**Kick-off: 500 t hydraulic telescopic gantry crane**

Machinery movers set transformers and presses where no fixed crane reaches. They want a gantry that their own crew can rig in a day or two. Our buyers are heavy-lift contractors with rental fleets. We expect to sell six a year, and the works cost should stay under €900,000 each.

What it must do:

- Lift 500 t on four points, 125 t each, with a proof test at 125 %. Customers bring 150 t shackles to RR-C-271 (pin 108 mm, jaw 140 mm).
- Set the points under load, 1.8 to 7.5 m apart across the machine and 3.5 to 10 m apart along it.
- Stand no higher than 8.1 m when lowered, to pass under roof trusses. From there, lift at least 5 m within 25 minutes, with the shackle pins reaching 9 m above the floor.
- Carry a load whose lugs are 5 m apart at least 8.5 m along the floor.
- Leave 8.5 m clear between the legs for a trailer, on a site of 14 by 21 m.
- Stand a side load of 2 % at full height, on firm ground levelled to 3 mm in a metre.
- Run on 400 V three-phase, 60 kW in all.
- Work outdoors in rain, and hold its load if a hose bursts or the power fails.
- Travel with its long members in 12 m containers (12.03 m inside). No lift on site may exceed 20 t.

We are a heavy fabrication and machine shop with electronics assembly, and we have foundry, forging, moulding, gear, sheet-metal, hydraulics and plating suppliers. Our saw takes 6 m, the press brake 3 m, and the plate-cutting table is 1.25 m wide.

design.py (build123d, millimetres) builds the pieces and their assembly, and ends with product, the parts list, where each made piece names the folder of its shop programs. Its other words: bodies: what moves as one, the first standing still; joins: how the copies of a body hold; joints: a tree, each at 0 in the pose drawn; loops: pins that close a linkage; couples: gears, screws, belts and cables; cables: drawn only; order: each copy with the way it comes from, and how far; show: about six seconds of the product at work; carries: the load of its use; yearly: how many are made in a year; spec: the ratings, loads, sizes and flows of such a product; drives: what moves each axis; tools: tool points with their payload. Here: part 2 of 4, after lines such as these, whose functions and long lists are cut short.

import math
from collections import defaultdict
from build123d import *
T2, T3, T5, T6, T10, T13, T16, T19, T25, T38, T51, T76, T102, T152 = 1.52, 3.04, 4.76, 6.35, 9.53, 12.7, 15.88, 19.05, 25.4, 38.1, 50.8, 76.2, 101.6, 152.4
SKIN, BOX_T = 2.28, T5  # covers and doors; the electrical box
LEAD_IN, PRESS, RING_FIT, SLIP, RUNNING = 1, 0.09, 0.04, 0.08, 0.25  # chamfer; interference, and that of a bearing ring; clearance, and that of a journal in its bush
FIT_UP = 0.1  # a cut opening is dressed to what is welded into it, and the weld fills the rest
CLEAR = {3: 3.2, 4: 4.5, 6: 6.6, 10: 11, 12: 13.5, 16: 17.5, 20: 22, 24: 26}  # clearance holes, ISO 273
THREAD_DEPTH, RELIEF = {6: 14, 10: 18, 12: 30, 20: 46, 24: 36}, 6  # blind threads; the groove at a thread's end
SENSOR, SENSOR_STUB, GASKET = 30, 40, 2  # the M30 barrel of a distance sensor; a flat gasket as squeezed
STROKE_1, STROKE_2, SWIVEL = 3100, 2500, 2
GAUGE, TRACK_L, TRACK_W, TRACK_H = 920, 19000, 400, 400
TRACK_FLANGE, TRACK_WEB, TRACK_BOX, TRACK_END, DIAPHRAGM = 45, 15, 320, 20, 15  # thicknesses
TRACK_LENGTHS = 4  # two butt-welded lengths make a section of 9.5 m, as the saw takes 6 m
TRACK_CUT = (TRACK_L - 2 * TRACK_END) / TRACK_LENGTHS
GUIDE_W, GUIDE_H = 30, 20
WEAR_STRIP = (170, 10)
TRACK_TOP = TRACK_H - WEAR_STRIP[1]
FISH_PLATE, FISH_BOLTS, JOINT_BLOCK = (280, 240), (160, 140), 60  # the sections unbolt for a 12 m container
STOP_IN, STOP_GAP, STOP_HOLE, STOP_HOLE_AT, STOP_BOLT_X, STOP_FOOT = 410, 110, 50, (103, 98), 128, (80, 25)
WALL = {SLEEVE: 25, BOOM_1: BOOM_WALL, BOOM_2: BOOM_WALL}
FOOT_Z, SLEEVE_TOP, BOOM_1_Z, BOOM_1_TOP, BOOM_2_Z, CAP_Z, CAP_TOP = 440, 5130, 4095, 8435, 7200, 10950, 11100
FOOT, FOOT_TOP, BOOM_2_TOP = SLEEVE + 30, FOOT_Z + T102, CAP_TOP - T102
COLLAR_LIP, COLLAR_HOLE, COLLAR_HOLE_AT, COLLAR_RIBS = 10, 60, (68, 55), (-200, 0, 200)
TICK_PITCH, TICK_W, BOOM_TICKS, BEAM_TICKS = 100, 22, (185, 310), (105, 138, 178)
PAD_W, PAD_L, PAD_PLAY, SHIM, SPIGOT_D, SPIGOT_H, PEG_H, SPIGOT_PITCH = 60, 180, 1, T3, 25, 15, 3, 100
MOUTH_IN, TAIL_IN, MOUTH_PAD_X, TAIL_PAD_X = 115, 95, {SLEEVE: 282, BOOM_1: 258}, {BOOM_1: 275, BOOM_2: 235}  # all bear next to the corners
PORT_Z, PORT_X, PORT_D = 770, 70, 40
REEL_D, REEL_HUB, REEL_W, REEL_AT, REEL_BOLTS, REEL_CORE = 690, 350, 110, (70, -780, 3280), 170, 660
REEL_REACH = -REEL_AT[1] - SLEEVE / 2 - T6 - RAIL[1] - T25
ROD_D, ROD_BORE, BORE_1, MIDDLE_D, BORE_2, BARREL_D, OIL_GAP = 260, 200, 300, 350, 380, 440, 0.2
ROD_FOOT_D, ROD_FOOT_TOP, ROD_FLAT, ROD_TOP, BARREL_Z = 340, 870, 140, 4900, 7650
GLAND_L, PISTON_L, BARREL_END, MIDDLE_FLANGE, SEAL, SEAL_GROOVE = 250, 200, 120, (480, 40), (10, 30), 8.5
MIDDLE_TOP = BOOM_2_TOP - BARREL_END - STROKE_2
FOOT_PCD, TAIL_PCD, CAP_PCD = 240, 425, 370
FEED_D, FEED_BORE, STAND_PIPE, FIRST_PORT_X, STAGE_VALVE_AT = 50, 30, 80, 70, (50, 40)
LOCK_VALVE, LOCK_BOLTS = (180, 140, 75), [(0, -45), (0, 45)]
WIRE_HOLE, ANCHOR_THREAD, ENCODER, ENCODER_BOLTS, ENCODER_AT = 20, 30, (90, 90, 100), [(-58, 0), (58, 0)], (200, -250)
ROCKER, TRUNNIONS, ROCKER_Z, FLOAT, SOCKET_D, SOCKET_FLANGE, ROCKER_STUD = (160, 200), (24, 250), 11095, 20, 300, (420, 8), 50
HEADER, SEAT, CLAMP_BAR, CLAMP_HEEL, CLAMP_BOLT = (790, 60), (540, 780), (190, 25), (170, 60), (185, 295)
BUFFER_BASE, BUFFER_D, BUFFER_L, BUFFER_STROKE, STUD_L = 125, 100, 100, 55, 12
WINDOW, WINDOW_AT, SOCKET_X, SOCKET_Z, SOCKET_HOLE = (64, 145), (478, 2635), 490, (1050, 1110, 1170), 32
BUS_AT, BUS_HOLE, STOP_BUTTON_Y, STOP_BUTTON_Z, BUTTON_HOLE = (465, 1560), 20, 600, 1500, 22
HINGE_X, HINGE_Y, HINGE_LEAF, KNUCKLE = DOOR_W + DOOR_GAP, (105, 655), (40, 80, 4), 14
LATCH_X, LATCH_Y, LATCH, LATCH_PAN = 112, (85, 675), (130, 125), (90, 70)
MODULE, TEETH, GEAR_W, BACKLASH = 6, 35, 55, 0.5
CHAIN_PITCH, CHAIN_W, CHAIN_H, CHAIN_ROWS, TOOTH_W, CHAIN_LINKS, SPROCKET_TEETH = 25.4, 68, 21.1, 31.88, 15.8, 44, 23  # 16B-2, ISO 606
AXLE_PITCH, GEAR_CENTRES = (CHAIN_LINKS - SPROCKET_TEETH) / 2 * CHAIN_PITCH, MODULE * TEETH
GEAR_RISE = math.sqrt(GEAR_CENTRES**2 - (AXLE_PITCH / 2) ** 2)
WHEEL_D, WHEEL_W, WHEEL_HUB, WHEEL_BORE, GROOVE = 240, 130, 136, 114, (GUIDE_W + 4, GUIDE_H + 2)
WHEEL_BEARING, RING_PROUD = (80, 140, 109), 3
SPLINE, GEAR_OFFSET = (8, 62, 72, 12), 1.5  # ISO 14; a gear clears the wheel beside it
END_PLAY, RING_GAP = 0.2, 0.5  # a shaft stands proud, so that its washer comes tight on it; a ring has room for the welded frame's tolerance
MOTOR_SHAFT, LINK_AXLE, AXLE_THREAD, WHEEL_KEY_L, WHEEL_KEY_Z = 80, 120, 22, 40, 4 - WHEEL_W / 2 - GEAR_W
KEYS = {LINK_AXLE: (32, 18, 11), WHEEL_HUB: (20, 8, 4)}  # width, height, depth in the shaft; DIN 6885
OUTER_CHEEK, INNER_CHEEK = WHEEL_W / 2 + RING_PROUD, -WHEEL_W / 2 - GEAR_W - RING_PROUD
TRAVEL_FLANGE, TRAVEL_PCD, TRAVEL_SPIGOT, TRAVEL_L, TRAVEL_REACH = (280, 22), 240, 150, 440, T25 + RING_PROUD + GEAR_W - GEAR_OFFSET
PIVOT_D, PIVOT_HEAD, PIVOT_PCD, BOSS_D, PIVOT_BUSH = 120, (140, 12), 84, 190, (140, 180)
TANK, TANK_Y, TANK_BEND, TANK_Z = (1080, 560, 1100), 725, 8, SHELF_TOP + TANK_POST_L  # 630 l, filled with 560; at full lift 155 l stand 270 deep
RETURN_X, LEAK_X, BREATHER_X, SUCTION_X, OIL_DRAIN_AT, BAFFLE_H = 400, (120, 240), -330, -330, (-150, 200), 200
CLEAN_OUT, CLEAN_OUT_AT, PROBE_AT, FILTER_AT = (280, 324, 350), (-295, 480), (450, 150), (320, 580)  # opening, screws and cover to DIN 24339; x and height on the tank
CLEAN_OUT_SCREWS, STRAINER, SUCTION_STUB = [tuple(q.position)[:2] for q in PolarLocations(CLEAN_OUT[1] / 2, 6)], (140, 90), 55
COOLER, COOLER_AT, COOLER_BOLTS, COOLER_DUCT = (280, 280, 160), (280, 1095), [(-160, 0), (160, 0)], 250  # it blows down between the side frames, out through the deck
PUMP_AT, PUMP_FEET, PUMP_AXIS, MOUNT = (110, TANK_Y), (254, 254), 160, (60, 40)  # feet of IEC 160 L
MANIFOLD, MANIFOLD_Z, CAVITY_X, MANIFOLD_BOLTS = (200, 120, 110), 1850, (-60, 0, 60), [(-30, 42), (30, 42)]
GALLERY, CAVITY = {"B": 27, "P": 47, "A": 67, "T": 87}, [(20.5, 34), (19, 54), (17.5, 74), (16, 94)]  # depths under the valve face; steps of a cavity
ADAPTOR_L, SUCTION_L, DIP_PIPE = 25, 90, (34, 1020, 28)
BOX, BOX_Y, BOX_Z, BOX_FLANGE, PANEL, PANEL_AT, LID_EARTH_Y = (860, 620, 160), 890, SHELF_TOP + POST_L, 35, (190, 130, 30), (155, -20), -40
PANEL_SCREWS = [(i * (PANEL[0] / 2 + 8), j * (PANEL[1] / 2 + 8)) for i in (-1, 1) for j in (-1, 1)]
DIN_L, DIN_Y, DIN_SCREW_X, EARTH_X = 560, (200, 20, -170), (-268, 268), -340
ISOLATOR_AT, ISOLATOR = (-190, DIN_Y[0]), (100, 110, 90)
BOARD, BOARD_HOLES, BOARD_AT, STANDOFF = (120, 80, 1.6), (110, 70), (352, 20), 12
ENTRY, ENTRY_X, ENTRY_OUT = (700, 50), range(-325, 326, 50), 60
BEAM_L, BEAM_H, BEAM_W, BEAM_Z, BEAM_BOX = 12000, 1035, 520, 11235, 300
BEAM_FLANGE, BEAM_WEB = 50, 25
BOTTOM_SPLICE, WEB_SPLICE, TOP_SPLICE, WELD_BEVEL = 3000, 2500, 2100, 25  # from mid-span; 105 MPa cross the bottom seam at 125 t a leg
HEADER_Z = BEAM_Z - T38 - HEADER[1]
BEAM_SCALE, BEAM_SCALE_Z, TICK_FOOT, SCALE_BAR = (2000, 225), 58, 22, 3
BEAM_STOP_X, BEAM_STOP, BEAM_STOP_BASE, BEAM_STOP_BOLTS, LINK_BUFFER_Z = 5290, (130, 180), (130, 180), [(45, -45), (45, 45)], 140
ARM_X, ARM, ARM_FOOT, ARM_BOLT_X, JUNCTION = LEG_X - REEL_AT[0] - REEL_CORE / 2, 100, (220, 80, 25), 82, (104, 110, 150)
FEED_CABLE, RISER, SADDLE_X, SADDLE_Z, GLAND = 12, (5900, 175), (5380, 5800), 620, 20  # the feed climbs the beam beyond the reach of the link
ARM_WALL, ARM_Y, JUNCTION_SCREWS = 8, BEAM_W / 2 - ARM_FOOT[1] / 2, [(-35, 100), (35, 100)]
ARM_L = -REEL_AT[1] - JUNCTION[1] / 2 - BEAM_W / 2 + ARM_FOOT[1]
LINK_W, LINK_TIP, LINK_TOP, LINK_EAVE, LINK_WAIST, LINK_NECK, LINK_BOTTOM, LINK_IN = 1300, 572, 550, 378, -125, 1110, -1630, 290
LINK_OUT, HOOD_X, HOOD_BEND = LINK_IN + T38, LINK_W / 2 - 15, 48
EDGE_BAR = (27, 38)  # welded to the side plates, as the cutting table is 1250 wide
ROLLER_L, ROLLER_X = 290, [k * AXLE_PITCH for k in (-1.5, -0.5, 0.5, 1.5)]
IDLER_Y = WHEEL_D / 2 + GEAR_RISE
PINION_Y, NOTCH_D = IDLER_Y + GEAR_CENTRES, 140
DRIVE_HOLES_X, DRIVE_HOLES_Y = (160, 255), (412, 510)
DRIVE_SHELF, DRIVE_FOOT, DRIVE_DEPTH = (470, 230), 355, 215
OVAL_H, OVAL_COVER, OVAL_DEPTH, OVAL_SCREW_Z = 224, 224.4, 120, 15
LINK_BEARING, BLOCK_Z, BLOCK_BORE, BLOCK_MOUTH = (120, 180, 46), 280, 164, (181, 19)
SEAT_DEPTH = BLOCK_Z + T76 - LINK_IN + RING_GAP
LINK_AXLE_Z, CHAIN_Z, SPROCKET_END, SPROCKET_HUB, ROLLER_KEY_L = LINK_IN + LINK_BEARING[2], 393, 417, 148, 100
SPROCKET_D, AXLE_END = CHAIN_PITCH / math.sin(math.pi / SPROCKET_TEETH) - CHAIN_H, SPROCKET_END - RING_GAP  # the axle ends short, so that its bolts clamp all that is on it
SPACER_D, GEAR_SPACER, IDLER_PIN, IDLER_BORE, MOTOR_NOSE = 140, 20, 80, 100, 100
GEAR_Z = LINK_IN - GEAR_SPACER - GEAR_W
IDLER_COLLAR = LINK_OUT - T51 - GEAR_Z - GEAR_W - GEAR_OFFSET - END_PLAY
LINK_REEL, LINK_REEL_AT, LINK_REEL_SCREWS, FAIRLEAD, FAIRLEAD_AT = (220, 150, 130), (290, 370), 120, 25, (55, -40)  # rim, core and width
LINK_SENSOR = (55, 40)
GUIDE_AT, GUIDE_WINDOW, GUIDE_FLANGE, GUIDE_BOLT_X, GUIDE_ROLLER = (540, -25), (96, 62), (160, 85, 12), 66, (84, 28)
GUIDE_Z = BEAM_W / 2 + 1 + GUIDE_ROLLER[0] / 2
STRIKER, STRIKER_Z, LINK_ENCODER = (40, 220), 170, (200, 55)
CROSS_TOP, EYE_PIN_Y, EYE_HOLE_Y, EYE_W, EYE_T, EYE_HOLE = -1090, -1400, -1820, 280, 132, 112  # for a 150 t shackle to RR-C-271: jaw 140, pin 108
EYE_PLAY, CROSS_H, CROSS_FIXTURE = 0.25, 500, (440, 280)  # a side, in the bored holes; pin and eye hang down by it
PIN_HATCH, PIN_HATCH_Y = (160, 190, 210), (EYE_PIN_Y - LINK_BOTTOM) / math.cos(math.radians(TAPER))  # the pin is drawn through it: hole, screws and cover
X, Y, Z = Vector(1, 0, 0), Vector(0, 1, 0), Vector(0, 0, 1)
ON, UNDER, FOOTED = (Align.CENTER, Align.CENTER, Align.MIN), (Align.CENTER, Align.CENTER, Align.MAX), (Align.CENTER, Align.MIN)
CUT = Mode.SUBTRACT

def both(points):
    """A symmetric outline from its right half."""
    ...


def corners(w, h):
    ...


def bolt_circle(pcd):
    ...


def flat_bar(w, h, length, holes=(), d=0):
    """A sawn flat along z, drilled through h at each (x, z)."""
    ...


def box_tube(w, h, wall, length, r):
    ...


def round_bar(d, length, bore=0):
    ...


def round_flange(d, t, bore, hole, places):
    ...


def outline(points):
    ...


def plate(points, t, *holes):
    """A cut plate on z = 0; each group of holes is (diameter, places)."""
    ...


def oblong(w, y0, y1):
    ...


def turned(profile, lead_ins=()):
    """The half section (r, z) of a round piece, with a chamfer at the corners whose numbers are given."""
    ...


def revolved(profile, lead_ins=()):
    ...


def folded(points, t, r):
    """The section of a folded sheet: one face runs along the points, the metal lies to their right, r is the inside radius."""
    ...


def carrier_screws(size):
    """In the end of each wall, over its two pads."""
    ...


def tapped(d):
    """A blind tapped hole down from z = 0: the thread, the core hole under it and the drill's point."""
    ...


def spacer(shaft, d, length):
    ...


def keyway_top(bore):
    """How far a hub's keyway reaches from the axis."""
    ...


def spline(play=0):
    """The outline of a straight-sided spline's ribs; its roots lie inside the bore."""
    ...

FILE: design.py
# ---------------------------------------------------------------- header beam; each plate is three lengths, as the saw takes 6 m
def spliced_flat(w, h, z0, z1, *holes):
    """A flat along z, measured from mid-span. An end inside the span is bevelled for a V seam that opens to +y, the inside of the box."""
    back = h * math.tan(math.radians(WELD_BEVEL))
    with BuildPart() as p:
        extrude(Plane.YZ * outline([(-h / 2, z0), (h / 2, z0 + back), (h / 2, z1 - back * (z1 < BEAM_L / 2)), (-h / 2, z1)]), amount=w / 2, both=True)
        for d, places in holes:
            with Locations(Plane.XZ), Locations(*places):
                Hole(d / 2, h)
    return p.part


def make_beam_top_flange():
    return spliced_flat(BEAM_W, BEAM_FLANGE, TOP_SPLICE, BEAM_L / 2, (16, [(y, BEAM_STOP_X + x) for x, y in BEAM_STOP_BOLTS]), (PORT_D, both([RISER[::-1]])))


def make_beam_bottom_flange():
    return spliced_flat(BEAM_W, BEAM_FLANGE, BOTTOM_SPLICE, BEAM_L / 2, (16, [(y, ARM_X + x) for x, y in corners(2 * ARM_BOLT_X, 2 * ARM_Y)]))


def make_beam_web():
    return spliced_flat(BEAM_H - 2 * BEAM_FLANGE, BEAM_WEB, WEB_SPLICE, BEAM_L / 2)


def make_middle_top_flange():
    return spliced_flat(BEAM_W, BEAM_FLANGE, -TOP_SPLICE, TOP_SPLICE)


def make_middle_bottom_flange():
    return spliced_flat(BEAM_W, BEAM_FLANGE, -BOTTOM_SPLICE, BOTTOM_SPLICE)


def make_middle_web():
    return spliced_flat(BEAM_H - 2 * BEAM_FLANGE, BEAM_WEB, -WEB_SPLICE, WEB_SPLICE)


def make_beam_diaphragm():
    return flat_bar(DIAPHRAGM, BEAM_BOX - 2 * BEAM_WEB, BEAM_H - 2 * BEAM_FLANGE)


def make_scale_bar():
    return flat_bar(SCALE_BAR, BEAM_SCALE[1] - 10, BEAM_L / 2)


def make_beam_scale():
    """Two metres of scale; its ticks are cut right through, down to the bar that carries it"""
    length, height = BEAM_SCALE
    with BuildPart() as p:
        with BuildSketch():
            Rectangle(length, height, align=Align.MIN)
            for step, tick in zip((TICK_PITCH, 500, 1000), BEAM_TICKS):
                with Locations(*[(x, TICK_FOOT) for x in range(0, length + 1, step)]):
                    Rectangle(TICK_W, tick, align=FOOTED, mode=CUT)
        extrude(amount=T2)
    return p.part


def make_beam_stop_base():
    length, width = BEAM_STOP_BASE
    return plate([(0, -width / 2), (length, -width / 2), (length, width / 2), (0, width / 2)], T25, (CLEAR[16], BEAM_STOP_BOLTS))


def make_beam_stop_plate():
    return plate(oblong(BEAM_STOP[0], 0, BEAM_STOP[1]), T19, (12, [(0, LINK_BUFFER_Z - T25)]), (GLAND, [(-FAIRLEAD_AT[1], FAIRLEAD_AT[0] - T25)]))


def make_cable_arm_foot():
    length, width, t = ARM_FOOT
    return flat_bar(width, t, length, [(0, length / 2 + s * ARM_BOLT_X) for s in (-1, 1)], CLEAR[16])


def make_cable_arm():
    return box_tube(ARM, ARM, ARM_WALL, ARM_L - T10, 2 * ARM_WALL)


def make_cable_arm_end():
    return plate(oblong(JUNCTION[0], -ARM / 2, JUNCTION[2] - 20), T10, (CLEAR[6], JUNCTION_SCREWS))


# ---------------------------------------------------------------- link
def link_plate(driving):
    edge = LINK_W / 2 - EDGE_BAR[0]
    half = [(LINK_TIP / 2, LINK_BOTTOM), (LINK_NECK / 2, LINK_WAIST), (edge, LINK_WAIST), (edge, LINK_EAVE), (LINK_TIP / 2, LINK_TOP)]
    with BuildPart() as p:
        with BuildSketch() as s:
            add(outline(both(half)))
            fillet([v for v in s.vertices() if math.isclose(abs(v.X), LINK_NECK / 2)], 75)
            with Locations((0, LINK_TOP)):
                SlotCenterToCenter(2 * (LINK_TOP - (IDLER_Y if driving else PINION_Y)), NOTCH_D + FIT_UP, rotation=90, mode=CUT)
            with Locations(*both([(AXLE_PITCH, WHEEL_D / 2)])):
                SlotCenterToCenter(AXLE_PITCH, OVAL_H + FIT_UP, mode=CUT)
            with Locations(*both([GUIDE_AT])):
                RectangleRounded(*GUIDE_WINDOW, 4, mode=CUT)
        extrude(amount=T38, dir=Z)
        with Locations(*both([(x, y) for x in DRIVE_HOLES_X for y in DRIVE_HOLES_Y])):
            Hole(CLEAR[16] / 2, T38)
        with Locations(*both([GUIDE_AT])), GridLocations(2 * GUIDE_BOLT_X, 0, 2, 1):
            Hole(6, T38)
        if not driving:
            with Locations(Rot(0, 180, 0) * Pos(*LINK_REEL_AT)), GridLocations(LINK_REEL_SCREWS, LINK_REEL_SCREWS, 2, 2):
                add(tapped(10), mode=CUT)
    return p.part


def make_link_side_plate():
    return link_plate(driving=False)


def make_link_drive_plate():
    return link_plate(driving=True)


def make_drive_block():  # bored after welding, with the bearing seats, for the idler's stub and the gearmotor's nose
    with BuildPart() as p:
        with BuildSketch():
            SlotCenterToCenter(GEAR_CENTRES, NOTCH_D)
        extrude(amount=T51)
        for s, d in ((-1, IDLER_PIN), (1, MOTOR_NOSE)):
            with Locations((s * GEAR_CENTRES / 2, 0)):
                Hole(d / 2, T51)
        chamfer([e for w in p.faces().sort_by(Axis.Z)[-1].inner_wires() for e in w.edges()], LEAD_IN)
    return p.part


def make_link_edge_bar():
    return flat_bar(*EDGE_BAR, LINK_EAVE - LINK_WAIST)


def make_bearing_block():  # the seats of all four blocks are bored in line after welding
    with BuildPart() as p:
        with BuildSketch():
            SlotCenterToCenter(AXLE_PITCH, OVAL_H)
        extrude(amount=T76)
        with Locations((0, 0, T76)), GridLocations(AXLE_PITCH, 0, 2, 1):
            CounterBoreHole(BLOCK_BORE / 2, LINK_BEARING[1] / 2, SEAT_DEPTH, T76)
            Hole(BLOCK_MOUTH[0] / 2, BLOCK_MOUTH[1])
        chamfer([e for w in p.faces().sort_by(Axis.Z)[-1].inner_wires() for e in w.edges()], LEAD_IN)
        with Locations(*[Plane((0, s * OVAL_H / 2, LINK_OUT + OVAL_SCREW_Z - BLOCK_Z), z_dir=Y * s) for s in (-1, 1)]):
            add(tapped(10), mode=CUT)
    return p.part


def make_oval_band():
    with BuildPart() as p:
        with BuildSketch():
            SlotCenterToCenter(AXLE_PITCH, OVAL_COVER + 2 * T3)
            SlotCenterToCenter(AXLE_PITCH, OVAL_COVER, mode=CUT)
            with Locations((AXLE_PITCH / 4, -OVAL_H / 2)):
                Rectangle(0.5, 4 * T3, mode=CUT)  # the seam
        extrude(amount=OVAL_DEPTH - T3)
        with Locations(Plane.XZ * Pos(0, OVAL_SCREW_Z)):
            Hole(CLEAR[10] / 2, OVAL_H)
    return p.part


def make_oval_face():
    with BuildPart() as p:
        with BuildSketch():
            SlotCenterToCenter(AXLE_PITCH, OVAL_COVER + 2 * T3)
        extrude(amount=T3)
    return p.part


def make_link_hood():
    with BuildPart() as p:
        section = folded([(LINK_TIP / 2, LINK_TOP - 18), (HOOD_X, LINK_EAVE - 11), (HOOD_X, 20)], T19, HOOD_BEND)
        extrude(Plane.XY.offset(-LINK_IN) * section, amount=2 * LINK_IN, dir=Z)
        with Locations(Plane((HOOD_X, 0, 0), x_dir=Y, z_dir=X)):
            for d, place in ((12, (LINK_BUFFER_Z, 0)), (WIRE_HOLE, LINK_ENCODER), (FAIRLEAD, FAIRLEAD_AT), (SENSOR, LINK_SENSOR)):
                with Locations(place):
                    Hole(d / 2, T19)
            with Locations(LINK_ENCODER), Locations(*[(y, x) for x, y in ENCODER_BOLTS]):
                Hole(3, T19)
    return p.part


def make_link_cross_plate():  # the pair is bored in line after welding
    fixture = [(x, EYE_PIN_Y + y) for x, y in corners(*CROSS_FIXTURE)]
    return plate(oblong(2 * LINK_IN, CROSS_TOP - CROSS_H, CROSS_TOP), T38, (PIVOT_D + 2 * EYE_PLAY, [(0, EYE_PIN_Y + EYE_PLAY)]), (CLEAR[6], fixture))


def make_link_end_plate():
    screws = [(x, PIN_HATCH_Y + y) for x, y in bolt_circle(PIN_HATCH[1])]
    return plate(oblong(2 * LINK_IN, 5, CROSS_TOP - LINK_BOTTOM), T13, (PIN_HATCH[0], [(0, PIN_HATCH_Y)]), (6, screws))


def make_pin_cover():
    return round_flange(PIN_HATCH[2], T3, 0, CLEAR[6], bolt_circle(PIN_HATCH[1]))


def make_lifting_eye():  # faced and bored from one plate, as dies don't pay at 24 a year
    drop = EYE_PIN_Y - EYE_HOLE_Y
    with BuildPart() as p:
        with BuildSketch():
            with Locations((0, -drop / 2)):
                SlotCenterToCenter(drop, EYE_W, rotation=90)
            Circle(PIVOT_D / 2 + EYE_PLAY, mode=CUT)
            with Locations((0, -drop)):
                Circle(EYE_HOLE / 2, mode=CUT)
        extrude(amount=EYE_T / 2, both=True)
    return p.part


def make_eye_washer():
    return round_bar(200, T16, PIVOT_D + 4)


def make_drive_shelf():
    return plate(oblong(DRIVE_SHELF[0], 0, DRIVE_SHELF[1]), T19)


def make_striker_rod():
    return round_bar(*STRIKER)


def make_roller():
    bore = (LINK_AXLE + SLIP) / 2
    with BuildPart() as p:
        revolve(turned([(bore, 0), (WHEEL_D / 2, 0), (WHEEL_D / 2, ROLLER_L), (bore, ROLLER_L)], range(4)), Axis.Z)
        Box(keyway_top(LINK_AXLE), KEYS[LINK_AXLE][0], ROLLER_L, align=(Align.MIN, Align.CENTER, Align.MIN), mode=CUT)
    return p.part


def axle_keyseats():
    """Between the centres of their ends, for roller, gear and sprocket; the last runs out at the axle's end."""
    straight = (ROLLER_KEY_L - KEYS[LINK_AXLE][0]) / 2
    return [(-straight, straight), (GEAR_Z, GEAR_Z + GEAR_W), (AXLE_END - GEAR_W, AXLE_END + KEYS[LINK_AXLE][0])]


def make_roller_axle():
    """Ground bar, n6 in the bearings. It is fully round there and at the roller's edges, where 125 t bend it with 155 MPa"""
    width, _, depth = KEYS[LINK_AXLE]
    seat, end = (LINK_AXLE + RING_FIT) / 2, (LINK_AXLE - RING_FIT) / 2
    with BuildPart() as p:
        revolve(turned([(0, -LINK_AXLE_Z), (seat, -LINK_AXLE_Z), (seat, LINK_AXLE_Z), (end, LINK_AXLE_Z), (end, AXLE_END), (0, AXLE_END)]), Axis.Z)
        with BuildSketch(Plane.YZ.offset(LINK_AXLE / 2 - depth)):
            for z0, z1 in axle_keyseats():
                with Locations((0, (z0 + z1) / 2)):
                    SlotCenterToCenter(z1 - z0, width, rotation=90)
        extrude(amount=2 * depth, mode=CUT)
        with Locations(Pos(0, 0, -LINK_AXLE_Z) * Rot(180, 0, 0), Pos(0, 0, AXLE_END)):
            add(tapped(20), mode=CUT)
    return p.part


def make_axle_washer():
    return round_bar(SPACER_D, T10, CLEAR[20])


def make_long_spacer():
    return spacer(LINK_AXLE, SPACER_D, LINK_IN - ROLLER_L / 2)


def make_short_spacer():
    return spacer(LINK_AXLE, SPACER_D, GEAR_SPACER)


def make_gear_spacer():  # the roller's key passes through its keyway as the axle goes in
    with BuildPart() as p:
        add(spacer(LINK_AXLE, SPACER_D + 20, GEAR_Z - ROLLER_L / 2))
        Box(keyway_top(LINK_AXLE), KEYS[LINK_AXLE][0], GEAR_Z, align=(Align.MIN, Align.CENTER, Align.MIN), mode=CUT)
    return p.part


def make_idler_stub():
    spigot, journal, end = (IDLER_PIN + PRESS) / 2, (IDLER_PIN - RUNNING) / 2, IDLER_COLLAR + GEAR_W + 2 * END_PLAY
    profile = [(0, 1 - T51), (spigot, 1 - T51), (spigot, 0), (55, 0), (55, IDLER_COLLAR), (journal, IDLER_COLLAR), (journal, end), (0, end)]
    with BuildPart() as p:
        revolve(turned(profile, (1, 6)), Axis.Z)
        with Locations((0, 0, end)):
            add(tapped(20), mode=CUT)
    return p.part


# ---------------------------------------------------------------- bought parts
def make_bolt(d, length):  # ISO 4017, class 10.9, set with thread locker
    flats, head = {12: (18, 7.5), 16: (24, 10), 20: (30, 12.5), 24: (36, 15)}[d]
    with BuildPart() as p:
        with BuildSketch():
            RegularPolygon(flats / 2, 6, major_radius=False)
        extrude(amount=head)
        Cylinder(d / 2, length, align=UNDER)
    return p.part


def make_screw(d, length):  # ISO 7380 and ISO 7045, without their sockets
    head, height, crown = {3: (5.6, 2.4, 4), 4: (7.6, 2.2, 3), 6: (10.5, 3.3, 5), 10: (17.5, 5.5, 8)}[d]
    return revolved([(0, -length), (d / 2, -length), (d / 2, 0), (head / 2, 0), (head / 2, height / 5), (crown / 2, height), (0, height)])


def make_standoff():
    return round_bar(4.2, STANDOFF, 3)


def make_bush(bore, d, length):
    outer = (d + PRESS) / 2
    return revolved([(bore / 2, 0), (outer, 0), (outer, length), (bore / 2, length)], range(4))


def make_ring_nut(bore, d, h):
    with BuildPart() as p:
        with BuildSketch():
            Circle(d / 2)
            Circle(bore / 2, mode=CUT)
            with PolarLocations(d / 2, 4):
                Rectangle(d / 15, d / 13, mode=CUT)
        extrude(amount=h)
    return p.part


def make_key(shaft, length, round_ends=False):
    """A parallel key where it lies in a shaft along z."""
    width, height, depth = KEYS[shaft]
    with BuildPart() as p:
        with BuildSketch(Plane.YZ.offset(shaft / 2 - depth)), Locations((0, length / 2)):
            SlotOverall(length, width, rotation=90) if round_ends else Rectangle(width, length)
        extrude(amount=height)
    return p.part


def race(bearing, gap):
    """The line on which the two rings of a sealed roller bearing meet; the rollers go with the inner ring."""
    bore, outer, width = bearing
    r = (bore + outer) / 4 + gap
    return [(r, 0), (r, 5), (r + 6, 5), (r + 6, width - 5), (r, width - 5), (r, width)]


def make_inner_ring(bearing, proud=0):
    bore = bearing[0] / 2
    (r, _), *ribs, (_, width) = race(bearing, 0)
    return revolved([(bore, -proud), (r, -proud), *ribs, (r, width + proud), (bore, width + proud)])


def make_outer_ring(bearing):
    return revolved([*race(bearing, 0.05), (bearing[1] / 2, bearing[2]), (bearing[1] / 2, 0)])


def gland(rod, z):
    """Down the bore of a gland that starts at z, past its seal's groove."""
    r, groove, seal = rod / 2 + OIL_GAP, rod / 2 + SEAL_GROOVE, z + GLAND_L / 2
    return [(r, z + GLAND_L), (r, seal + SEAL[1]), (groove, seal + SEAL[1]), (groove, seal), (r, seal), (r, z)]


def piston(rod, bore, stop, top):
    """Up the outside of a stop tube and its piston, past the seal's groove."""
    r, groove, seal, tube = bore / 2 - OIL_GAP, bore / 2 - SEAL_GROOVE, top - PISTON_L / 2, bore / 2 - 5
    return [(rod / 2, stop), (tube, stop), (tube, top - PISTON_L), (r, top - PISTON_L), (r, seal), (groove, seal), (groove, seal + SEAL[1]), (r, seal + SEAL[1]), (r, top)]


def make_cylinder_rod():  # the cylinder is bought, as the shop neither bores nor plates tubes of 4 m
    foot = [(0, FOOT_TOP), (ROD_FOOT_D / 2, FOOT_TOP), (ROD_FOOT_D / 2, ROD_FOOT_TOP), (ROD_D / 2, ROD_FOOT_TOP)]
    oil_way = [(ROD_BORE / 2, ROD_TOP), (ROD_BORE / 2, ROD_FOOT_TOP), (STAND_PIPE / 2, ROD_FOOT_TOP), (STAND_PIPE / 2, ROD_TOP), *gland(FEED_D, ROD_TOP - GLAND_L)[:-1],
               (FEED_D / 2 + OIL_GAP, PORT_Z - 20), (0, PORT_Z - 20)]
    with BuildPart() as p:
        revolve(turned(foot + piston(ROD_D, BORE_1, BOOM_1_Z + GLAND_L, ROD_TOP) + oil_way), Axis.Z)
        with Locations(Plane((0, ROD_FLAT, PORT_Z), x_dir=-X, z_dir=Y)):
            Box(ROD_FOOT_D, 2 * ROD_FOOT_D, ROD_FLAT, align=ON, mode=CUT)
            with Locations((0, 0), (-FIRST_PORT_X, 0)):
                Cylinder(8, ROD_FLAT, align=UNDER, mode=CUT)
            with Locations(*LOCK_BOLTS):
                Cylinder(6, 30, align=UNDER, mode=CUT)
        with Locations((FIRST_PORT_X, 0, PORT_Z - 20)):
            Cylinder(10, ROD_FOOT_TOP - PORT_Z + 20, align=ON, mode=CUT)
        with Locations((0, 0, FOOT_TOP)), Locations(*bolt_circle(FOOT_PCD)):
            Cylinder(12, 46, align=ON, mode=CUT)
    return p.part


def make_cylinder_middle():
    (flange, t), shoulder = MIDDLE_FLANGE, ROD_TOP + STROKE_1
    outside = [(flange / 2, BOOM_1_Z), (flange / 2, BOOM_1_Z + t), (MIDDLE_D / 2, BOOM_1_Z + t), *piston(MIDDLE_D, BORE_2, BARREL_Z + GLAND_L, MIDDLE_TOP)]
    roof, tip = MIDDLE_TOP - BARREL_END, ROD_TOP - GLAND_L
    feed_tube = [(FEED_BORE / 2, MIDDLE_TOP), (FEED_BORE / 2, tip), (FEED_D / 2, tip), (FEED_D / 2, roof)]
    inside = [*feed_tube, (ROD_D / 2, roof), (ROD_D / 2, shoulder), (BORE_1 / 2, shoulder), (BORE_1 / 2, BOOM_1_Z + GLAND_L), *gland(ROD_D, BOOM_1_Z)]
    with BuildPart() as p:
        revolve(turned(outside + inside), Axis.Z)
        with Locations((0, 0, BOOM_1_Z)), Locations(*bolt_circle(TAIL_PCD)):
            Hole(12, t)
    return p.part


def make_cylinder_barrel():
    roof = BOOM_2_TOP - BARREL_END
    profile = [(BARREL_D / 2, BARREL_Z), (BARREL_D / 2, BOOM_2_TOP), (0, BOOM_2_TOP), (0, roof), (BORE_2 / 2, roof), (BORE_2 / 2, BARREL_Z + GLAND_L)]
    with BuildPart() as p:
        revolve(turned(profile + gland(MIDDLE_D, BARREL_Z)), Axis.Z)
        with Locations((0, 0, BOOM_2_TOP)), Locations(*bolt_circle(CAP_PCD)):
            Cylinder(10, 46, align=UNDER, mode=CUT)
    return p.part


def make_seal(bore):
    (t, w), r = SEAL, bore / 2
    return revolved([(r + t / 2 + x, z) for x, z in both([(1, 0), (t / 2, w / 3), (t / 2, 2 * w / 3), (1, w)])])


def rocker_seat(play):
    """The rocker floats by this much along the beam."""
    with BuildPart() as p:
        with Locations((0, 0, BOOM_2_TOP - ROCKER_Z)):
            Cylinder(SOCKET_D / 2, T102 + 15, align=ON)
        with Locations((0, 0, CAP_TOP - ROCKER_Z)):
            Cylinder(SOCKET_FLANGE[0] / 2, SOCKET_FLANGE[1], align=ON)
            with Locations(*bolt_circle(CAP_PCD)):
                Hole(CLEAR[20] / 2, SOCKET_FLANGE[1])
        for d, length in (ROCKER, TRUNNIONS):
            with BuildSketch(Plane.XZ):
                SlotCenterToCenter(play, d + SLIP) if play else Circle((d + SLIP) / 2)
            extrude(amount=length / 2 + SLIP, both=True, mode=CUT)
    return p.part


def make_fixed_seat():
    return rocker_seat(0)


def make_floating_seat():  # on the right legs, so that a beam out of level doesn't draw its legs together
    return rocker_seat(FLOAT)


def make_rocker():
    top, stud = HEADER_Z - ROCKER_Z, HEADER[1] - 1
    with BuildPart() as p:
        with Locations(Plane.XZ):
            for d, length in (ROCKER, TRUNNIONS):
                Cylinder(d / 2, length)
        split(bisect_by=Plane.XY.offset(top), keep=Keep.BOTTOM)
        with Locations((0, 0, top + stud)):
            Cylinder((ROCKER_STUD - 0.5) / 2, stud, align=UNDER)
            Cylinder(10, 46, align=UNDER, mode=CUT)
    return p.part


def footed_box(size, foot, bolts, bolt):
    """A bought unit of plain shape on its mounting flange."""
    with BuildPart() as p:
        Box(*foot, align=ON)
        Box(*size, align=ON)
        with Locations(*bolts):
            Hole(CLEAR[bolt] / 2, foot[2])
    return p.part


def stage_valve_seats():
    x, z = STAGE_VALVE_AT
    return [Plane((s * x, LOCK_VALVE[1] / 2, z), x_dir=X, z_dir=Y).location for s in (-1, 1)]


def make_lock_valve():
    with BuildPart() as p:
        add(footed_box((30, 30, LOCK_VALVE[2] + 50), LOCK_VALVE, LOCK_BOLTS, 12))
        with Locations(*stage_valve_seats()):
            Cylinder(11, 18, align=UNDER, mode=CUT)
    return p.part


def make_wire_encoder():
    return footed_box(ENCODER, (140, ENCODER[1], 5), ENCODER_BOLTS, 6)


def make_oil_cooler():
    return footed_box(COOLER, (COOLER[0] + 70, COOLER[1], 18), COOLER_BOLTS, 12)


def make_return_filter():
    with BuildPart() as p:
        add(footed_box((120, 50, 130), (120, 120, 18), MANIFOLD_BOLTS, 12))
        with Locations(Plane((0, 0, 80), z_dir=-Y)):
            Cylinder(47, 240, align=ON)  # bowl
            Cylinder(14, 70, align=UNDER)  # filling coupling
    return p.part

def make_suction_valve():
    return revolved([(16, -SUCTION_STUB), (PORT_D / 2, -SUCTION_STUB), (PORT_D / 2, 0), (30, 0), (30, SUCTION_L), (16, SUCTION_L)])


def make_suction_strainer():
    r, h = STRAINER[0] / 2, STRAINER[1]
    return revolved([(PORT_D / 2, 0), (r, 0), (r, h), (0, h), (0, h - 2), (r - 2, h - 2), (r - 2, 17), (16, 17), (16, 15), (PORT_D / 2, 15)])


def output_shaft(reach, gap=0):
    """A gearmotor's shaft with the collar that its bearings hold."""
    r = MOTOR_SHAFT / 2 + gap
    return [(0, -100), (r + 20, -100), (r + 20, -70), (r, -70), (r, reach), (0, reach)]


def make_motor_shaft(reach):
    with BuildPart() as p:
        revolve(turned(output_shaft(reach - GEAR_W)), Axis.Z)
        with BuildSketch(Plane.XY.offset(reach - GEAR_W)):
            add(outline(spline(SLIP)))
            Circle((SPLINE[1] - SLIP) / 2)
        extrude(amount=GEAR_W + END_PLAY)
        with Locations((0, 0, reach + END_PLAY)):
            Cylinder(10, THREAD_DEPTH[20], align=UNDER, mode=CUT)
    return p.part


def make_travel_gearmotor():
    flange, t = TRAVEL_FLANGE
    profile = [(0, T25), (TRAVEL_SPIGOT / 2 - 0.05, T25), (TRAVEL_SPIGOT / 2 - 0.05, 0), (flange / 2, 0), (flange / 2, -t), (95, -t), (95, -230), (80, -230),
               (80, -300), (55, -300), (55, 20 - TRAVEL_L), (30, 20 - TRAVEL_L), (30, -TRAVEL_L), (0, -TRAVEL_L)]  # gear, brake, motor, encoder
    with BuildPart() as p:
        revolve(turned(profile), Axis.Z)
        revolve(turned(output_shaft(T25, SLIP / 2)), Axis.Z, mode=CUT)
        with Locations(*bolt_circle(TRAVEL_PCD)):
            Hole(CLEAR[16] / 2, t)
    return p.part


def make_link_gearmotor():
    nose, spigot = T38 + GEAR_SPACER - 2, (MOTOR_NOSE - SLIP) / 2
    with BuildPart() as p:
        extrude(outline(both([(215, DRIVE_FOOT - PINION_Y), (215, 25), (118, 162)])), amount=DRIVE_DEPTH, dir=-Z)
        with Locations((0, 0, -DRIVE_DEPTH)):
            Cylinder(102, 50, align=UNDER)
            with PolarLocations(84, 12):
                Cylinder(8, 58, align=UNDER)
        revolve(turned([(0, 0), (spigot, 0), (spigot, nose), (0, nose)], (2,)), Axis.Z)
        revolve(turned(output_shaft(nose, SLIP / 2)), Axis.Z, mode=CUT)
        with Locations(*both([(DRIVE_HOLES_X[0], y - PINION_Y) for y in DRIVE_HOLES_Y])):
            Cylinder(8, 30, align=UNDER, mode=CUT)
    return p.part


def make_sprocket():
    with BuildPart() as p:
        Cylinder(SPROCKET_D / 2, CHAIN_ROWS + TOOTH_W)
        with Locations((0, 0, -CHAIN_ROWS / 2), (0, 0, CHAIN_ROWS / 2)):
            Cylinder((SPROCKET_D + CHAIN_H) / 2, TOOTH_W)
        with Locations((0, 0, LINK_AXLE_Z - CHAIN_Z)):
            Cylinder(SPROCKET_HUB / 2, SPROCKET_END - LINK_AXLE_Z, align=ON)
        Hole(LINK_AXLE / 2, CHAIN_W)
        Box(keyway_top(LINK_AXLE), KEYS[LINK_AXLE][0], 2 * CHAIN_W, align=(Align.MIN, Align.CENTER, Align.CENTER), mode=CUT)
    return p.part


def make_chain():
    with BuildPart() as p:
        with BuildSketch():
            SlotCenterToCenter(AXLE_PITCH, SPROCKET_D + 2 * CHAIN_H)
            SlotCenterToCenter(AXLE_PITCH, SPROCKET_D + 0.1, mode=CUT)
        extrude(amount=CHAIN_W / 2, both=True)
        with BuildSketch(Plane.XY.offset(-CHAIN_ROWS / 2), Plane.XY.offset(CHAIN_ROWS / 2)):
            SlotCenterToCenter(AXLE_PITCH, SPROCKET_D + CHAIN_H + 0.1)
        extrude(amount=TOOTH_W / 2 + 0.1, both=True, mode=CUT)
    return p.part


def make_guide_fork():
    d, w = GUIDE_ROLLER
    with BuildPart() as p:
        with Locations((0, 0, LINK_OUT - GUIDE_Z)):
            Box(*GUIDE_FLANGE, align=ON)
            Box(GUIDE_WINDOW[0] - 6, GUIDE_WINDOW[1] - 4, 50, align=UNDER)
            with GridLocations(2 * GUIDE_BOLT_X, 0, 2, 1):
                Hole(CLEAR[12] / 2, GUIDE_FLANGE[2])
        with Locations(Plane.XZ):
            Cylinder(d / 2 + 6, w + 0.2, mode=CUT)
            Cylinder(15 - SLIP / 2, w + 2)
    return p.part


def make_guide_roller():
    with BuildPart() as p:
        with BuildSketch(Plane.XZ):
            Circle(GUIDE_ROLLER[0] / 2)
            Circle(15, mode=CUT)
        extrude(amount=GUIDE_ROLLER[1] / 2, both=True)
    return p.part


def make_buffer():
    r = BUFFER_D / 2
    with BuildPart() as p:
        Box(BUFFER_BASE, BUFFER_BASE, 12, align=ON)
        revolve(turned([(0, -STUD_L), (6, -STUD_L), (6, 6), (r, 6), (r, 25), (r - 10, 50), (r, 75), (r, BUFFER_L - 8), (r - 8, BUFFER_L), (0, BUFFER_L)]), Axis.Z)
    return p.part


def reel_spindle(gap, reach=REEL_REACH, width=REEL_W):
    back, front = reach - width / 2, reach + width / 2
    return [(40 + gap, back), (40 + gap, front), (60 + gap, front), (60 + gap, front + 20), (0, front + 20)]


def make_reel_housing():
    with BuildPart() as p:
        Box(REEL_BOLTS + 50, REEL_BOLTS + 50, 22, align=ON)
        revolve(turned([(0, 0), (85, 0), (85, REEL_REACH - REEL_W / 2 - 5), *reel_spindle(0)]), Axis.Z)
        with GridLocations(REEL_BOLTS, REEL_BOLTS, 2, 2):
            Hole(CLEAR[16] / 2, 22)
    return p.part


def make_reel_drum():
    back, front, rim, core = REEL_REACH - REEL_W / 2, REEL_REACH + REEL_W / 2, REEL_D / 2, REEL_CORE / 2 - 14
    return revolved([*reel_spindle(SLIP / 2), (0, front + 80), (REEL_HUB / 2 - 10, front + 80), (REEL_HUB / 2, front + 70), (REEL_HUB / 2, front), (rim, front),
                     (rim, front - 10), (core, front - 10), (core, back + 10), (rim, back + 10), (rim, back)])


def make_link_reel_housing():
    reach, width = LINK_IN + FAIRLEAD_AT[1], LINK_REEL[2]
    with BuildPart() as p:
        Box(LINK_REEL_SCREWS + 26, LINK_REEL_SCREWS + 26, 8, align=ON)
        revolve(turned([(0, 0), (65, 0), (65, reach - width / 2 - 5), *reel_spindle(0, reach, width)]), Axis.Z)
        with GridLocations(LINK_REEL_SCREWS, LINK_REEL_SCREWS, 2, 2):
            Hole(CLEAR[10] / 2, 8)
    return p.part


def make_link_reel_drum():
    reach, rim, core, width = LINK_IN + FAIRLEAD_AT[1], LINK_REEL[0] / 2, LINK_REEL[1] / 2, LINK_REEL[2]
    back, front = reach - width / 2, reach + width / 2
    return revolved([*reel_spindle(SLIP / 2, reach, width), (0, front + 26), (core, front + 26), (core, front), (rim, front),
                     (rim, front - 3), (core, front - 3), (core, back + 3), (rim, back + 3), (rim, back)])


def make_fairlead():
    bore, seat = FEED_CABLE / 2 + 2, FAIRLEAD / 2
    with BuildPart() as p:
        with BuildSketch(Plane.XZ):
            with BuildLine():
                Polyline((bore, 4), (bore, -T19), (seat, -T19), (seat, 0), (28, 0), (28, 38), (bore + 18, 38))
                TangentArc((bore, 4), (bore + 18, 38), tangent=(0, 1))
            make_face()
        revolve(axis=Axis.Z)
    return p.part


def make_junction_box():
    w, depth, h = JUNCTION
    with BuildPart() as p:
        with BuildSketch(), Locations((0, -20)):
            RectangleRounded(w, h, 12, align=FOOTED)
        extrude(amount=depth)
        with Locations(*JUNCTION_SCREWS):
            Cylinder(3, 10, align=ON, mode=CUT)
    return p.part


def make_hinge_leaf(side):
    """The frame's leaf (1) has the outer knuckles and the pin, the door's (-1) the middle knuckle."""
    w, length, t = HINGE_LEAF
    with BuildPart() as p:
        with Locations((side * w / 2, 0, -KNUCKLE / 2 - 0.5)):
            Box(w, length, t, align=ON)
        with Locations(Plane.XZ):
            Cylinder(KNUCKLE / 2, length)
            with Locations(*[(0, 0, z) for z in ([0] if side > 0 else [-length / 2, length / 2])]):
                Cylinder(KNUCKLE / 2 + 2, length / 2 + 0.1, mode=CUT)
            Cylinder(4 - SLIP / 2, length) if side > 0 else Hole(4, length)
    return p.part


def make_door_latch():  # its spring clip and its cam, which turns behind the frame, are left off
    w, h = LATCH
    with BuildPart() as p:
        extrude(outline(both([(12, -h / 2 - 12), (w / 2, 18 - h / 2), (w / 2, h / 2 - 8)])), amount=4, dir=Z)
        Box(*LATCH_PAN, 22, align=UNDER)
        Box(LATCH_PAN[0] - 8, LATCH_PAN[1] - 8, 38, mode=CUT)
        Cylinder(9, 20, align=UNDER)
        Box(70, 14, 8)
    return p.part


def make_pump_set():
    profile = [(0, -470), (70, -470), (70, -330), (100, -330), (150, -210), (150, 250), (120, 280), (0, 280)]  # pump, bell housing, motor, fan cowl
    with BuildPart() as p:
        Box(PUMP_FEET[0] + 50, PUMP_FEET[1] + 56, 18, align=ON)
        with Locations(Plane((0, 0, PUMP_AXIS), z_dir=X)):
            add(revolved(profile))
        with Locations((50, 0, PUMP_AXIS)):
            Box(140, 120, 220, align=ON)
        with GridLocations(*PUMP_FEET, 2, 2):
            Hole(CLEAR[12] / 2, 18)
    return p.part


def make_rubber_mount():
    d, h = MOUNT
    return revolved([(0, -12), (6, -12), (6, 0), (d / 2, 0), (d / 2, h), (6, h), (6, h - 16), (0, h - 16)])


def make_screw_in(thread, stub, d, h, bore=0):
    """A round unit on a threaded stub: filter, breather, plug or adaptor."""
    return revolved([(bore / 2, -stub), (thread / 2, -stub), (thread / 2, 0), (d / 2, 0), (d / 2, 0.9 * h), (0.4 * d, h), (bore / 2, h)])


def make_cartridge(d, h):
    """Its sealing lands lie between the oil ways, and the oil passes round its waists."""
    lands = [(bore / 2 - 0.03, -step - 1.5) for (_, step), (bore, _) in zip(CAVITY, CAVITY[1:])]
    nose = [q for r, z in lands for q in ((6, z), (r, z), (r, z - 5), (6, z - 5))][:-1]
    return revolved([(0, h), (d / 2, h), (d / 2, 10), (14, 10), (14, 0), (11, 0), (11, -14), (6, -14), *nose, (0, nose[-1][1])])


def make_panel_fitting(thread, d, h):
    """A socket or button that goes through a wall of the cabinet, with a collar in front."""
    r = thread / 2
    return revolved([(0, -35), (r - 2, -35), (r - 2, -14), (r, -14), (r, 0), (r + 4, 0), (r + 4, 5), (r - 1, 5), (r - 1, h - 12), (d / 2, h - 12), (d / 2, h), (0, h)])


def make_isolator_handle():
    with BuildPart() as p:
        add(make_screw_in(BUTTON_HOLE, 14, 66, 14))
        Box(64, 14, 36, align=ON)
        Cylinder(4, BOX[2] + GASKET + T3 - BOX_T - ISOLATOR[2], align=UNDER)
    return p.part


def make_control_panel():
    with BuildPart() as p:
        Box(PANEL[0] + 30, PANEL[1] + 30, 12, align=ON)
        Box(*PANEL, align=UNDER)
        with Locations((0, -50)), GridLocations(26, 0, 7, 1):
            Cylinder(9, 14, align=ON)
        with Locations(*PANEL_SCREWS):
            Cylinder(2, 9, align=ON, mode=CUT)
    return p.part


def make_grommet(hole, bore):  # the ribs that grip its hole are left off, as on the cable entry
    r, seat = bore / 2, hole / 2
    return revolved([(r, -40), (seat, -40), (seat, 0), (seat + 6, 0), (seat + 6, 4), (r, 4)], (1,))


def make_vent_grille():
    w, h = WINDOW
    with BuildPart() as p:
        for rim, depth in ((3, 2), (0, -8)):
            with BuildSketch():
                RectangleRounded(w + 2 * rim, h + 2 * rim, 5 + rim)
            extrude(amount=depth)
        with GridLocations(0, 14, 1, 9):
            Box(w - 14, 5, 20, mode=CUT)
    return p.part


def make_cable_saddle():
    rise = RISER[1] - BEAM_BOX / 2
    with BuildPart() as p:
        Box(30, 26, rise + 13, align=ON)
        with Locations(Plane.YZ * Pos(0, rise)):
            Hole(FEED_CABLE / 2, 30)
    return p.part


def make_din_rail():  # EN 60715, 35 x 7.5
    with BuildPart() as p:
        hat = both([(13.5, 0), (13.5, 6.5), (17.5, 6.5), (17.5, 7.5), (12.5, 7.5), (12.5, 1)])
        extrude(Plane.YZ * outline(hat), amount=DIN_L / 2, both=True)
        with Locations(*[(x, 0) for x in DIN_SCREW_X]):
            Hole(CLEAR[4] / 2, 1)
    return p.part


def make_rail_device(w, h, depth):
    with BuildPart() as p:
        section = both([(17.55, 7.5), (17.55, 6.45), (17, 6.45), (18, 4), (h / 2, 4), (h / 2, 75), (h / 4, 75), (h / 4, depth)])
        extrude(Plane.YZ * outline(section), amount=w / 2, both=True)
    return p.part


def make_cable_entry():
    with BuildPart() as p:
        Box(ENTRY[0] + 16, ENTRY[1] + 16, 5, align=ON)
        Box(*ENTRY, 8, align=UNDER)
        with Locations(*[(x, 0) for x in ENTRY_X]):
            Hole(11, 8)
    return p.part


# ---------------------------------------------------------------- where each copy goes, and what holds it
PLACES, BODIES = defaultdict(list), defaultdict(list, tracks=[])
JOINS, JOINTS, COUPLES, DRIVES, LOOPS, CABLES, TOOLS = [], [], [], [], [], [], []
HERE, FLIP = Location(), Rot(180, 0, 0)
FRONT, SIDE, ALONG = Plane.XZ.location, Plane.YZ.location, Plane((0, 0, 0), x_dir=X, z_dir=Y).location
HALVES, QUARTERS, FACES = [HERE, Rot(0, 0, 180)], [Rot(0, 0, a) for a in range(0, 360, 90)], [HERE, Rot(0, 180, 0)]


def pattern(frames, *places):
    return [frame * place for frame in frames for place in places]


def spots(points, z=0):
    return [Pos(x, y, z) for x, y in points]


class Unit:
    """A sub-assembly: its copies, in the order in which they are fitted."""

    def __init__(self, name, frame, body):
        self.name, self.frame, self.body, self.steps = name, frame, body, []

    def part(self, name, place=HERE, body=None):
        return Unit(f"{self.name} {name}", self.frame * place, body or self.body)

    def point(self, *xyz):
        return [round(v, 3) for v in (self.frame * Pos(*xyz)).position]

    def way(self, vector, place=HERE):
        turn = self.frame * place
        return [round(v, 6) + 0 for v in (turn * Pos(vector)).position - turn.position]

    def approach(self, moves, place=HERE):
        if len(moves) > 1:
            return {"path": [self.way(move, place) for move in moves]}
        return {"from": self.way(moves[0].normalized(), place), "travel": moves[0].length}

    def copy(self, piece, place, body=None):
        PLACES[piece].append(self.frame * place)
        name = f"{piece}-{len(PLACES[piece])}"
        BODIES[body or self.body].append(name)
        return name

    def fit(self, piece, place, *moves, body=None, **joins):
        """One copy. The moves lead from its place outward, in the piece's own axes; the keywords name what it is joined to."""
        name = self.copy(piece, place, body)
        self.steps.append({"put": [name], **self.approach(moves or [Z * 200], place)})
        for how, others in joins.items():
            JOINS.extend([name, other, how] for other in ([others] if isinstance(others, str) else others))
        return name

    def fit_each(self, piece, places, *moves, **words):
        return [self.fit(piece, place, *moves, **words) for place in places]

    def fit_bought(self, parts, place, *moves):
        """The parts of one bought unit, each with its body."""
        names = [self.copy(piece, place * (shift[0] if shift else HERE), body) for piece, body, *shift in parts]
        self.steps.append({"put": names, **self.approach(moves or [Z * 200], place)})
        return names

    def take(self, unit, *moves):
        self.steps += [{"group": unit.name, "steps": unit.steps}, {"put": ["@" + unit.name], **unit.approach(moves)}]

    def joint(self, name, kind, at, axis, on=None, moves=None, **words):
        name = f"{self.name} {name}"
        JOINTS.append({"name": name, "type": kind, "on": on or self.body, "moves": moves or name, "at": self.point(*at), "axis": self.way(axis), **words})
        return name

    def route(self, d, *points, body=None):
        """The way of a cable along straight runs, each corner rounded to four diameters."""
        line = [Vector(*q) for q in points]
        ways = [(b - a).normalized() for a, b in zip(line, line[1:])]
        stations = [(line[0], ways[0])]
        for corner, a, b in zip(line[1:], ways, ways[1:]):
            back = 4 * d * math.tan(math.radians(a.get_angle(b)) / 2)
            stations += [(corner - a * back, a), (corner + b * back, b)]
        return [[body or self.body, self.point(*q), self.way(w)] for q, w in [*stations, (line[-1], ways[-1])]]

    def lay(self, d, *points):
        cable(d, self.route(d, *points))


def cable(d, through, finish="black rubber"):
    CABLES.append({"d": d, "finish": finish, "through": through})


def drive(joint, by, rated, peak, speed):  # what brakes a lift stage is the lock valve
    DRIVES.append({"joint": joint, "by": by, "rated": round(rated), "peak": round(peak), "speed": speed, "brake": True})


def couple(follows, driver, between, **words):
    COUPLES.append({"follows": follows, "drive": driver, "between": between, **words})


def meshing(dx, dy, angle=0):
    """How far a gear is turned that meshes at dx, dy from one that is turned by angle."""
    return 2 * math.degrees(math.atan2(dy, dx)) + 180 + 180 / TEETH - angle


def weld_track_section(u):
    """Half of one box beam, from its end to the joint; gives its wear strips in that order."""
    starts = [(k - TRACK_LENGTHS / 2) * TRACK_CUT for k in range(TRACK_LENGTHS // 2)]
    bottoms, webs, tops = [], [], []
    for y in starts:
        bottoms.append(u.fit("Track flange", Pos(0, y, TRACK_FLANGE / 2) * ALONG, Y * -500, weld=bottoms[-1:]))
    ribs = [u.fit("Track diaphragm", Pos(0, starts[1], TRACK_FLANGE), weld=bottoms[1]), u.fit("Track joint block", Pos(0, -FISH_BOLTS[0] / 2, TRACK_TOP / 2), weld=bottoms[1])]
    for y, piece, under in zip(starts, ("Track web", "Track joint web"), (bottoms[:1], bottoms[1:] + ribs)):
        webs.append([u.fit(piece, Pos(s * (TRACK_BOX - TRACK_WEB) / 2, y, TRACK_TOP / 2) * ALONG * QUARTERS[1], X * -500, weld=[*under, *[w[k] for w in webs]])
                     for k, s in enumerate((-1, 1))])
    for y, piece, pair in zip(starts, ("Track end flange", "Track flange"), webs):
        tops.append(u.fit(piece, Pos(0, y, TRACK_TOP - TRACK_FLANGE / 2) * ALONG, Y * -500, weld=pair + tops))
    strips = [u.fit("Wear strip", Pos(0, y, TRACK_H - WEAR_STRIP[1] / 2) * ALONG, Y * -200, weld=top) for y, top in zip(starts, tops)]
    for y, strip in zip(starts, strips):
        u.fit("Guide bar", Pos(0, y, TRACK_H + GUIDE_H / 2) * ALONG, Y * -200, weld=strip)
    u.fit("Track end plate", Pos(0, (TRACK_END - TRACK_L) / 2, 0), Y * -200, weld=[bottoms[0], tops[0], *webs[0]])
    return strips


def build_track(u):
    """One box beam of two bolted sections; gives its wear strips, from front to back."""
    strips = []
    for k, half in enumerate(HALVES, 1):
        section = u.part(f"section {k}", half)
        strips.append(weld_track_section(section))
        u.take(section, Y * -500)
    fish_plates = pattern(HALVES, Pos(TRACK_BOX / 2, 0, TRACK_TOP / 2) * SIDE)
    u.fit_each("Fish plate", fish_plates)
    u.fit_each("Bolt M24x60", pattern(fish_plates, *spots(corners(*FISH_BOLTS), T16)))
    for k, half in enumerate(HALVES, 1):
        stop = u.part(f"stop {k}", half * Pos(0, STOP_IN - TRACK_L / 2, TRACK_TOP))
        outer = stop.fit("Track stop plate", Pos(0, -STOP_GAP / 2, 0) * FRONT)
        feet = stop.fit_each("Track stop foot", [Pos(s * STOP_BOLT_X, STOP_GAP / 2, STOP_FOOT[1] / 2) * FRONT for s in (-1, 1)], Z * -200, weld=outer)
        stop.fit("Track stop plate", HALVES[1] * Pos(0, -STOP_GAP / 2, 0) * FRONT, weld=feet)
        stop.fit("Gusset", HALVES[1] * Pos(-T13 / 2, STOP_GAP / 2 + T25, WEAR_STRIP[1] + GUIDE_H + 5) * SIDE, X * 200, weld=outer)
        u.take(stop, Z * 300)
        u.fit_each("Bolt M24x60", [half * Pos(s * STOP_BOLT_X, STOP_IN - TRACK_L / 2, TRACK_TOP + STOP_FOOT[1]) for s in (-1, 1)])
    return strips[0] + strips[1][::-1]


def build_collar(u, name, size, top, tube):
    w, depth, h = size
    lower = u.fit(f"{name} collar ring", Pos(0, 0, top - h), Z * 400, weld=tube)
    ribs = u.fit_each(f"{name} collar rib", pattern(HALVES, *[Pos(0, y + T19 / 2, top - h + T19) * FRONT for y in COLLAR_RIBS]), X * 200, weld=[lower, tube])
    faces = u.fit_each(f"{name} collar face", pattern(HALVES, Pos(0, T19 + COLLAR_LIP - depth / 2, top - h + T19) * FRONT), weld=lower)
    u.fit(f"{name} collar ring", Pos(0, 0, top - T19), weld=[tube, *ribs, *faces])


def fit_mouth_pads(u, name, size, top, body):
    """Pads and shims go down beside the boom in their carriers, after it is in."""
    for k, quarter in enumerate(QUARTERS, 1):
        guide = u.part(f"{name.lower()} guide {k}", quarter * Pos(size / 2 - WALL[size], 0, top), body)
        carrier = guide.fit(f"{name} pad carrier", FRONT)
        seats = [Plane((-SHIM, s * MOUTH_PAD_X[size], -MOUTH_IN), x_dir=Z, z_dir=X).location for s in (-1, 1)]
        guide.fit_each("Mouth pad", seats, Z * 100, press=carrier)
        guide.fit_each("Pad shim", seats, Z * 100)
        u.take(guide, Z * 300, X * 600)
    u.fit_each("Screw M10x20", spots(carrier_screws(size), top + T6), body=body)


def dress_boom(u, size, tail, tube, liners, scales):
    """Liners, scales and tail pads of one boom."""
    piece, z0, length = liners
    sides = [u.fit_each(piece, [half * Pos(0, 0, z0 + k * length) for k in (0, 1)], Y * 300, weld=tube) for half in HALVES]  # seal-welded all round with 309L
    JOINS.extend([*pair, "weld"] for pair in sides)  # ground flush, as the pads run over it
    for half, pair in zip(reversed(HALVES), sides):
        for scale_piece, low, high in scales:
            under = [sheet for k, sheet in enumerate(pair) if low < z0 + (k + 1) * length and high > z0 + k * length]
            u.fit(scale_piece, half * Pos(0, -size / 2 - T3, low) * FRONT, glue=under)
    seats = [Plane((size / 2 + SHIM, s * TAIL_PAD_X[size], tail + TAIL_IN), x_dir=Z, z_dir=-X).location for s in (-1, 1)]
    u.fit_each("Pad shim", pattern(QUARTERS, *seats), Z * -100)
    u.fit_each("Tail pad", pattern(QUARTERS, *seats), Z * -100, press=tube)


def fit_keeper(u, end, body, *aside, washer="Retaining washer"):
    """The washer and bolt on a shaft's end."""
    u.fit(washer, end, Z * 70, *aside, body=body)
    u.fit("Bolt M20x40", end * Pos(0, 0, T10), Z * 70, *aside, body=body)


def build_bogie(u, travel, rail, driven, guiding):
    """x along the track, y up from the axles, z outward from the guide bar."""
    u.fit("Motor cheek" if driven else "Bogie cheek", Pos(0, 0, INNER_CHEEK) * FACES[1])
    gear_z, back = -WHEEL_W / 2 - GEAR_W, INNER_CHEEK - T25
    if driven:
        output = u.joint("pinion", "hinge", (0, GEAR_RISE, back), Z)
        motor = u.fit_bought([("Travel gearmotor", None), ("Travel motor shaft", output)], Pos(0, GEAR_RISE, back), Z * -200)
        u.fit_each("Bolt M16x45", pattern([Pos(0, GEAR_RISE, back - TRAVEL_FLANGE[1]) * FLIP], *spots(bolt_circle(TRAVEL_PCD))), Z * 500)
        pinion = u.fit("Pinion", Pos(0, GEAR_RISE, gear_z - GEAR_OFFSET), body=output)
        fit_keeper(u, Pos(0, GEAR_RISE, back + TRAVEL_REACH + END_PLAY), output)
    axles = [Pos(s * AXLE_PITCH / 2, 0, 0) for s in (-1, 1)]
    for k, axle in enumerate(axles, 1):
        spin = u.joint(f"wheel {k}", "hinge", axle.position, Z)
        w = u.part(f"wheel set {k}", axle * Rot(0, 0, meshing(axle.position.X, -GEAR_RISE)), spin)
        wheel = w.fit("Wheel" if guiding else "Floating wheel", HERE)
        rings = w.fit_bought([("Wheel bearing inner", u.body), ("Wheel bearing outer", spin)], Pos(0, 0, WHEEL_W / 2 - WHEEL_BEARING[2]))
        JOINS.append([rings[1], wheel, "press"])
        couple(spin, travel, [wheel, rail(w.point(0, 0, 0))], friction=True)
        if driven:
            w.fit("Wheel key", Pos(0, 0, WHEEL_KEY_Z), X * 200)
            wheel_gear = w.fit("Wheel gear", Pos(0, 0, gear_z), Z * -200, press=wheel)
            if k == 1:
                couple(output, spin, [pinion, wheel_gear], ratio=-1)
            else:
                COUPLES.pop()
                couple(spin, output, [wheel_gear, pinion], ratio=-1)
        w.fit("Wheel spacer", Pos(0, 0, INNER_CHEEK), Z * -200, body=u.body)
        u.take(w, Z * 300)
    u.fit("Bogie cheek", Pos(0, 0, OUTER_CHEEK))
    u.fit_each("Wheel axle", pattern(axles, Pos(0, 0, OUTER_CHEEK + T25)), Z * 350)
    u.fit_each("Axle nut", pattern(axles, Pos(0, 0, back) * FLIP), Z * 500)
    return motor if driven else None


def on_tank(x, height):
    """A place on the tank's front, with z outward."""
    return Pos(x, TANK[1] / 2, height) * HALVES[1] * FRONT


def build_tank(u):
    length, width, height = TANK
    shell = u.fit("Tank shell", Pos(-length / 2, 0, 0) * SIDE)
    ends = u.fit_each("Tank end", [Pos(s * (length / 2 - 12) - T5 / 2, 0, 0) * SIDE for s in (-1, 1)], Y * 1200, weld=shell)
    u.fit("Tank baffle", SIDE, Y * 1200, weld=shell)
    front = u.fit("Tank front", Pos(0, width / 2, 0) * FRONT, Z * -200, weld=[shell, *ends])
    top = u.part("lid", Pos(0, 0, height))
    lid = top.fit("Tank lid", HERE, weld=[shell, front, *ends])
    top.fit_each("Dip pipe", [Pos(x, 0, 0) * FLIP for x in (RETURN_X, *LEAK_X)], weld=lid)
    u.take(top, Z * 1200)
    u.fit("Suction valve", Pos(SUCTION_X, 0, 0) * FLIP, weld=shell)
    u.fit("Drain valve", Pos(*OIL_DRAIN_AT, 0) * FLIP, weld=shell)
    u.fit_each("Manifold pad", [on_tank(0, MANIFOLD_Z - TANK_Z), on_tank(*FILTER_AT)], weld=front)
    u.fit("Tank ring", on_tank(*CLEAN_OUT_AT), weld=front)
    u.fit("Probe boss", on_tank(*PROBE_AT), weld=front)
    return shell
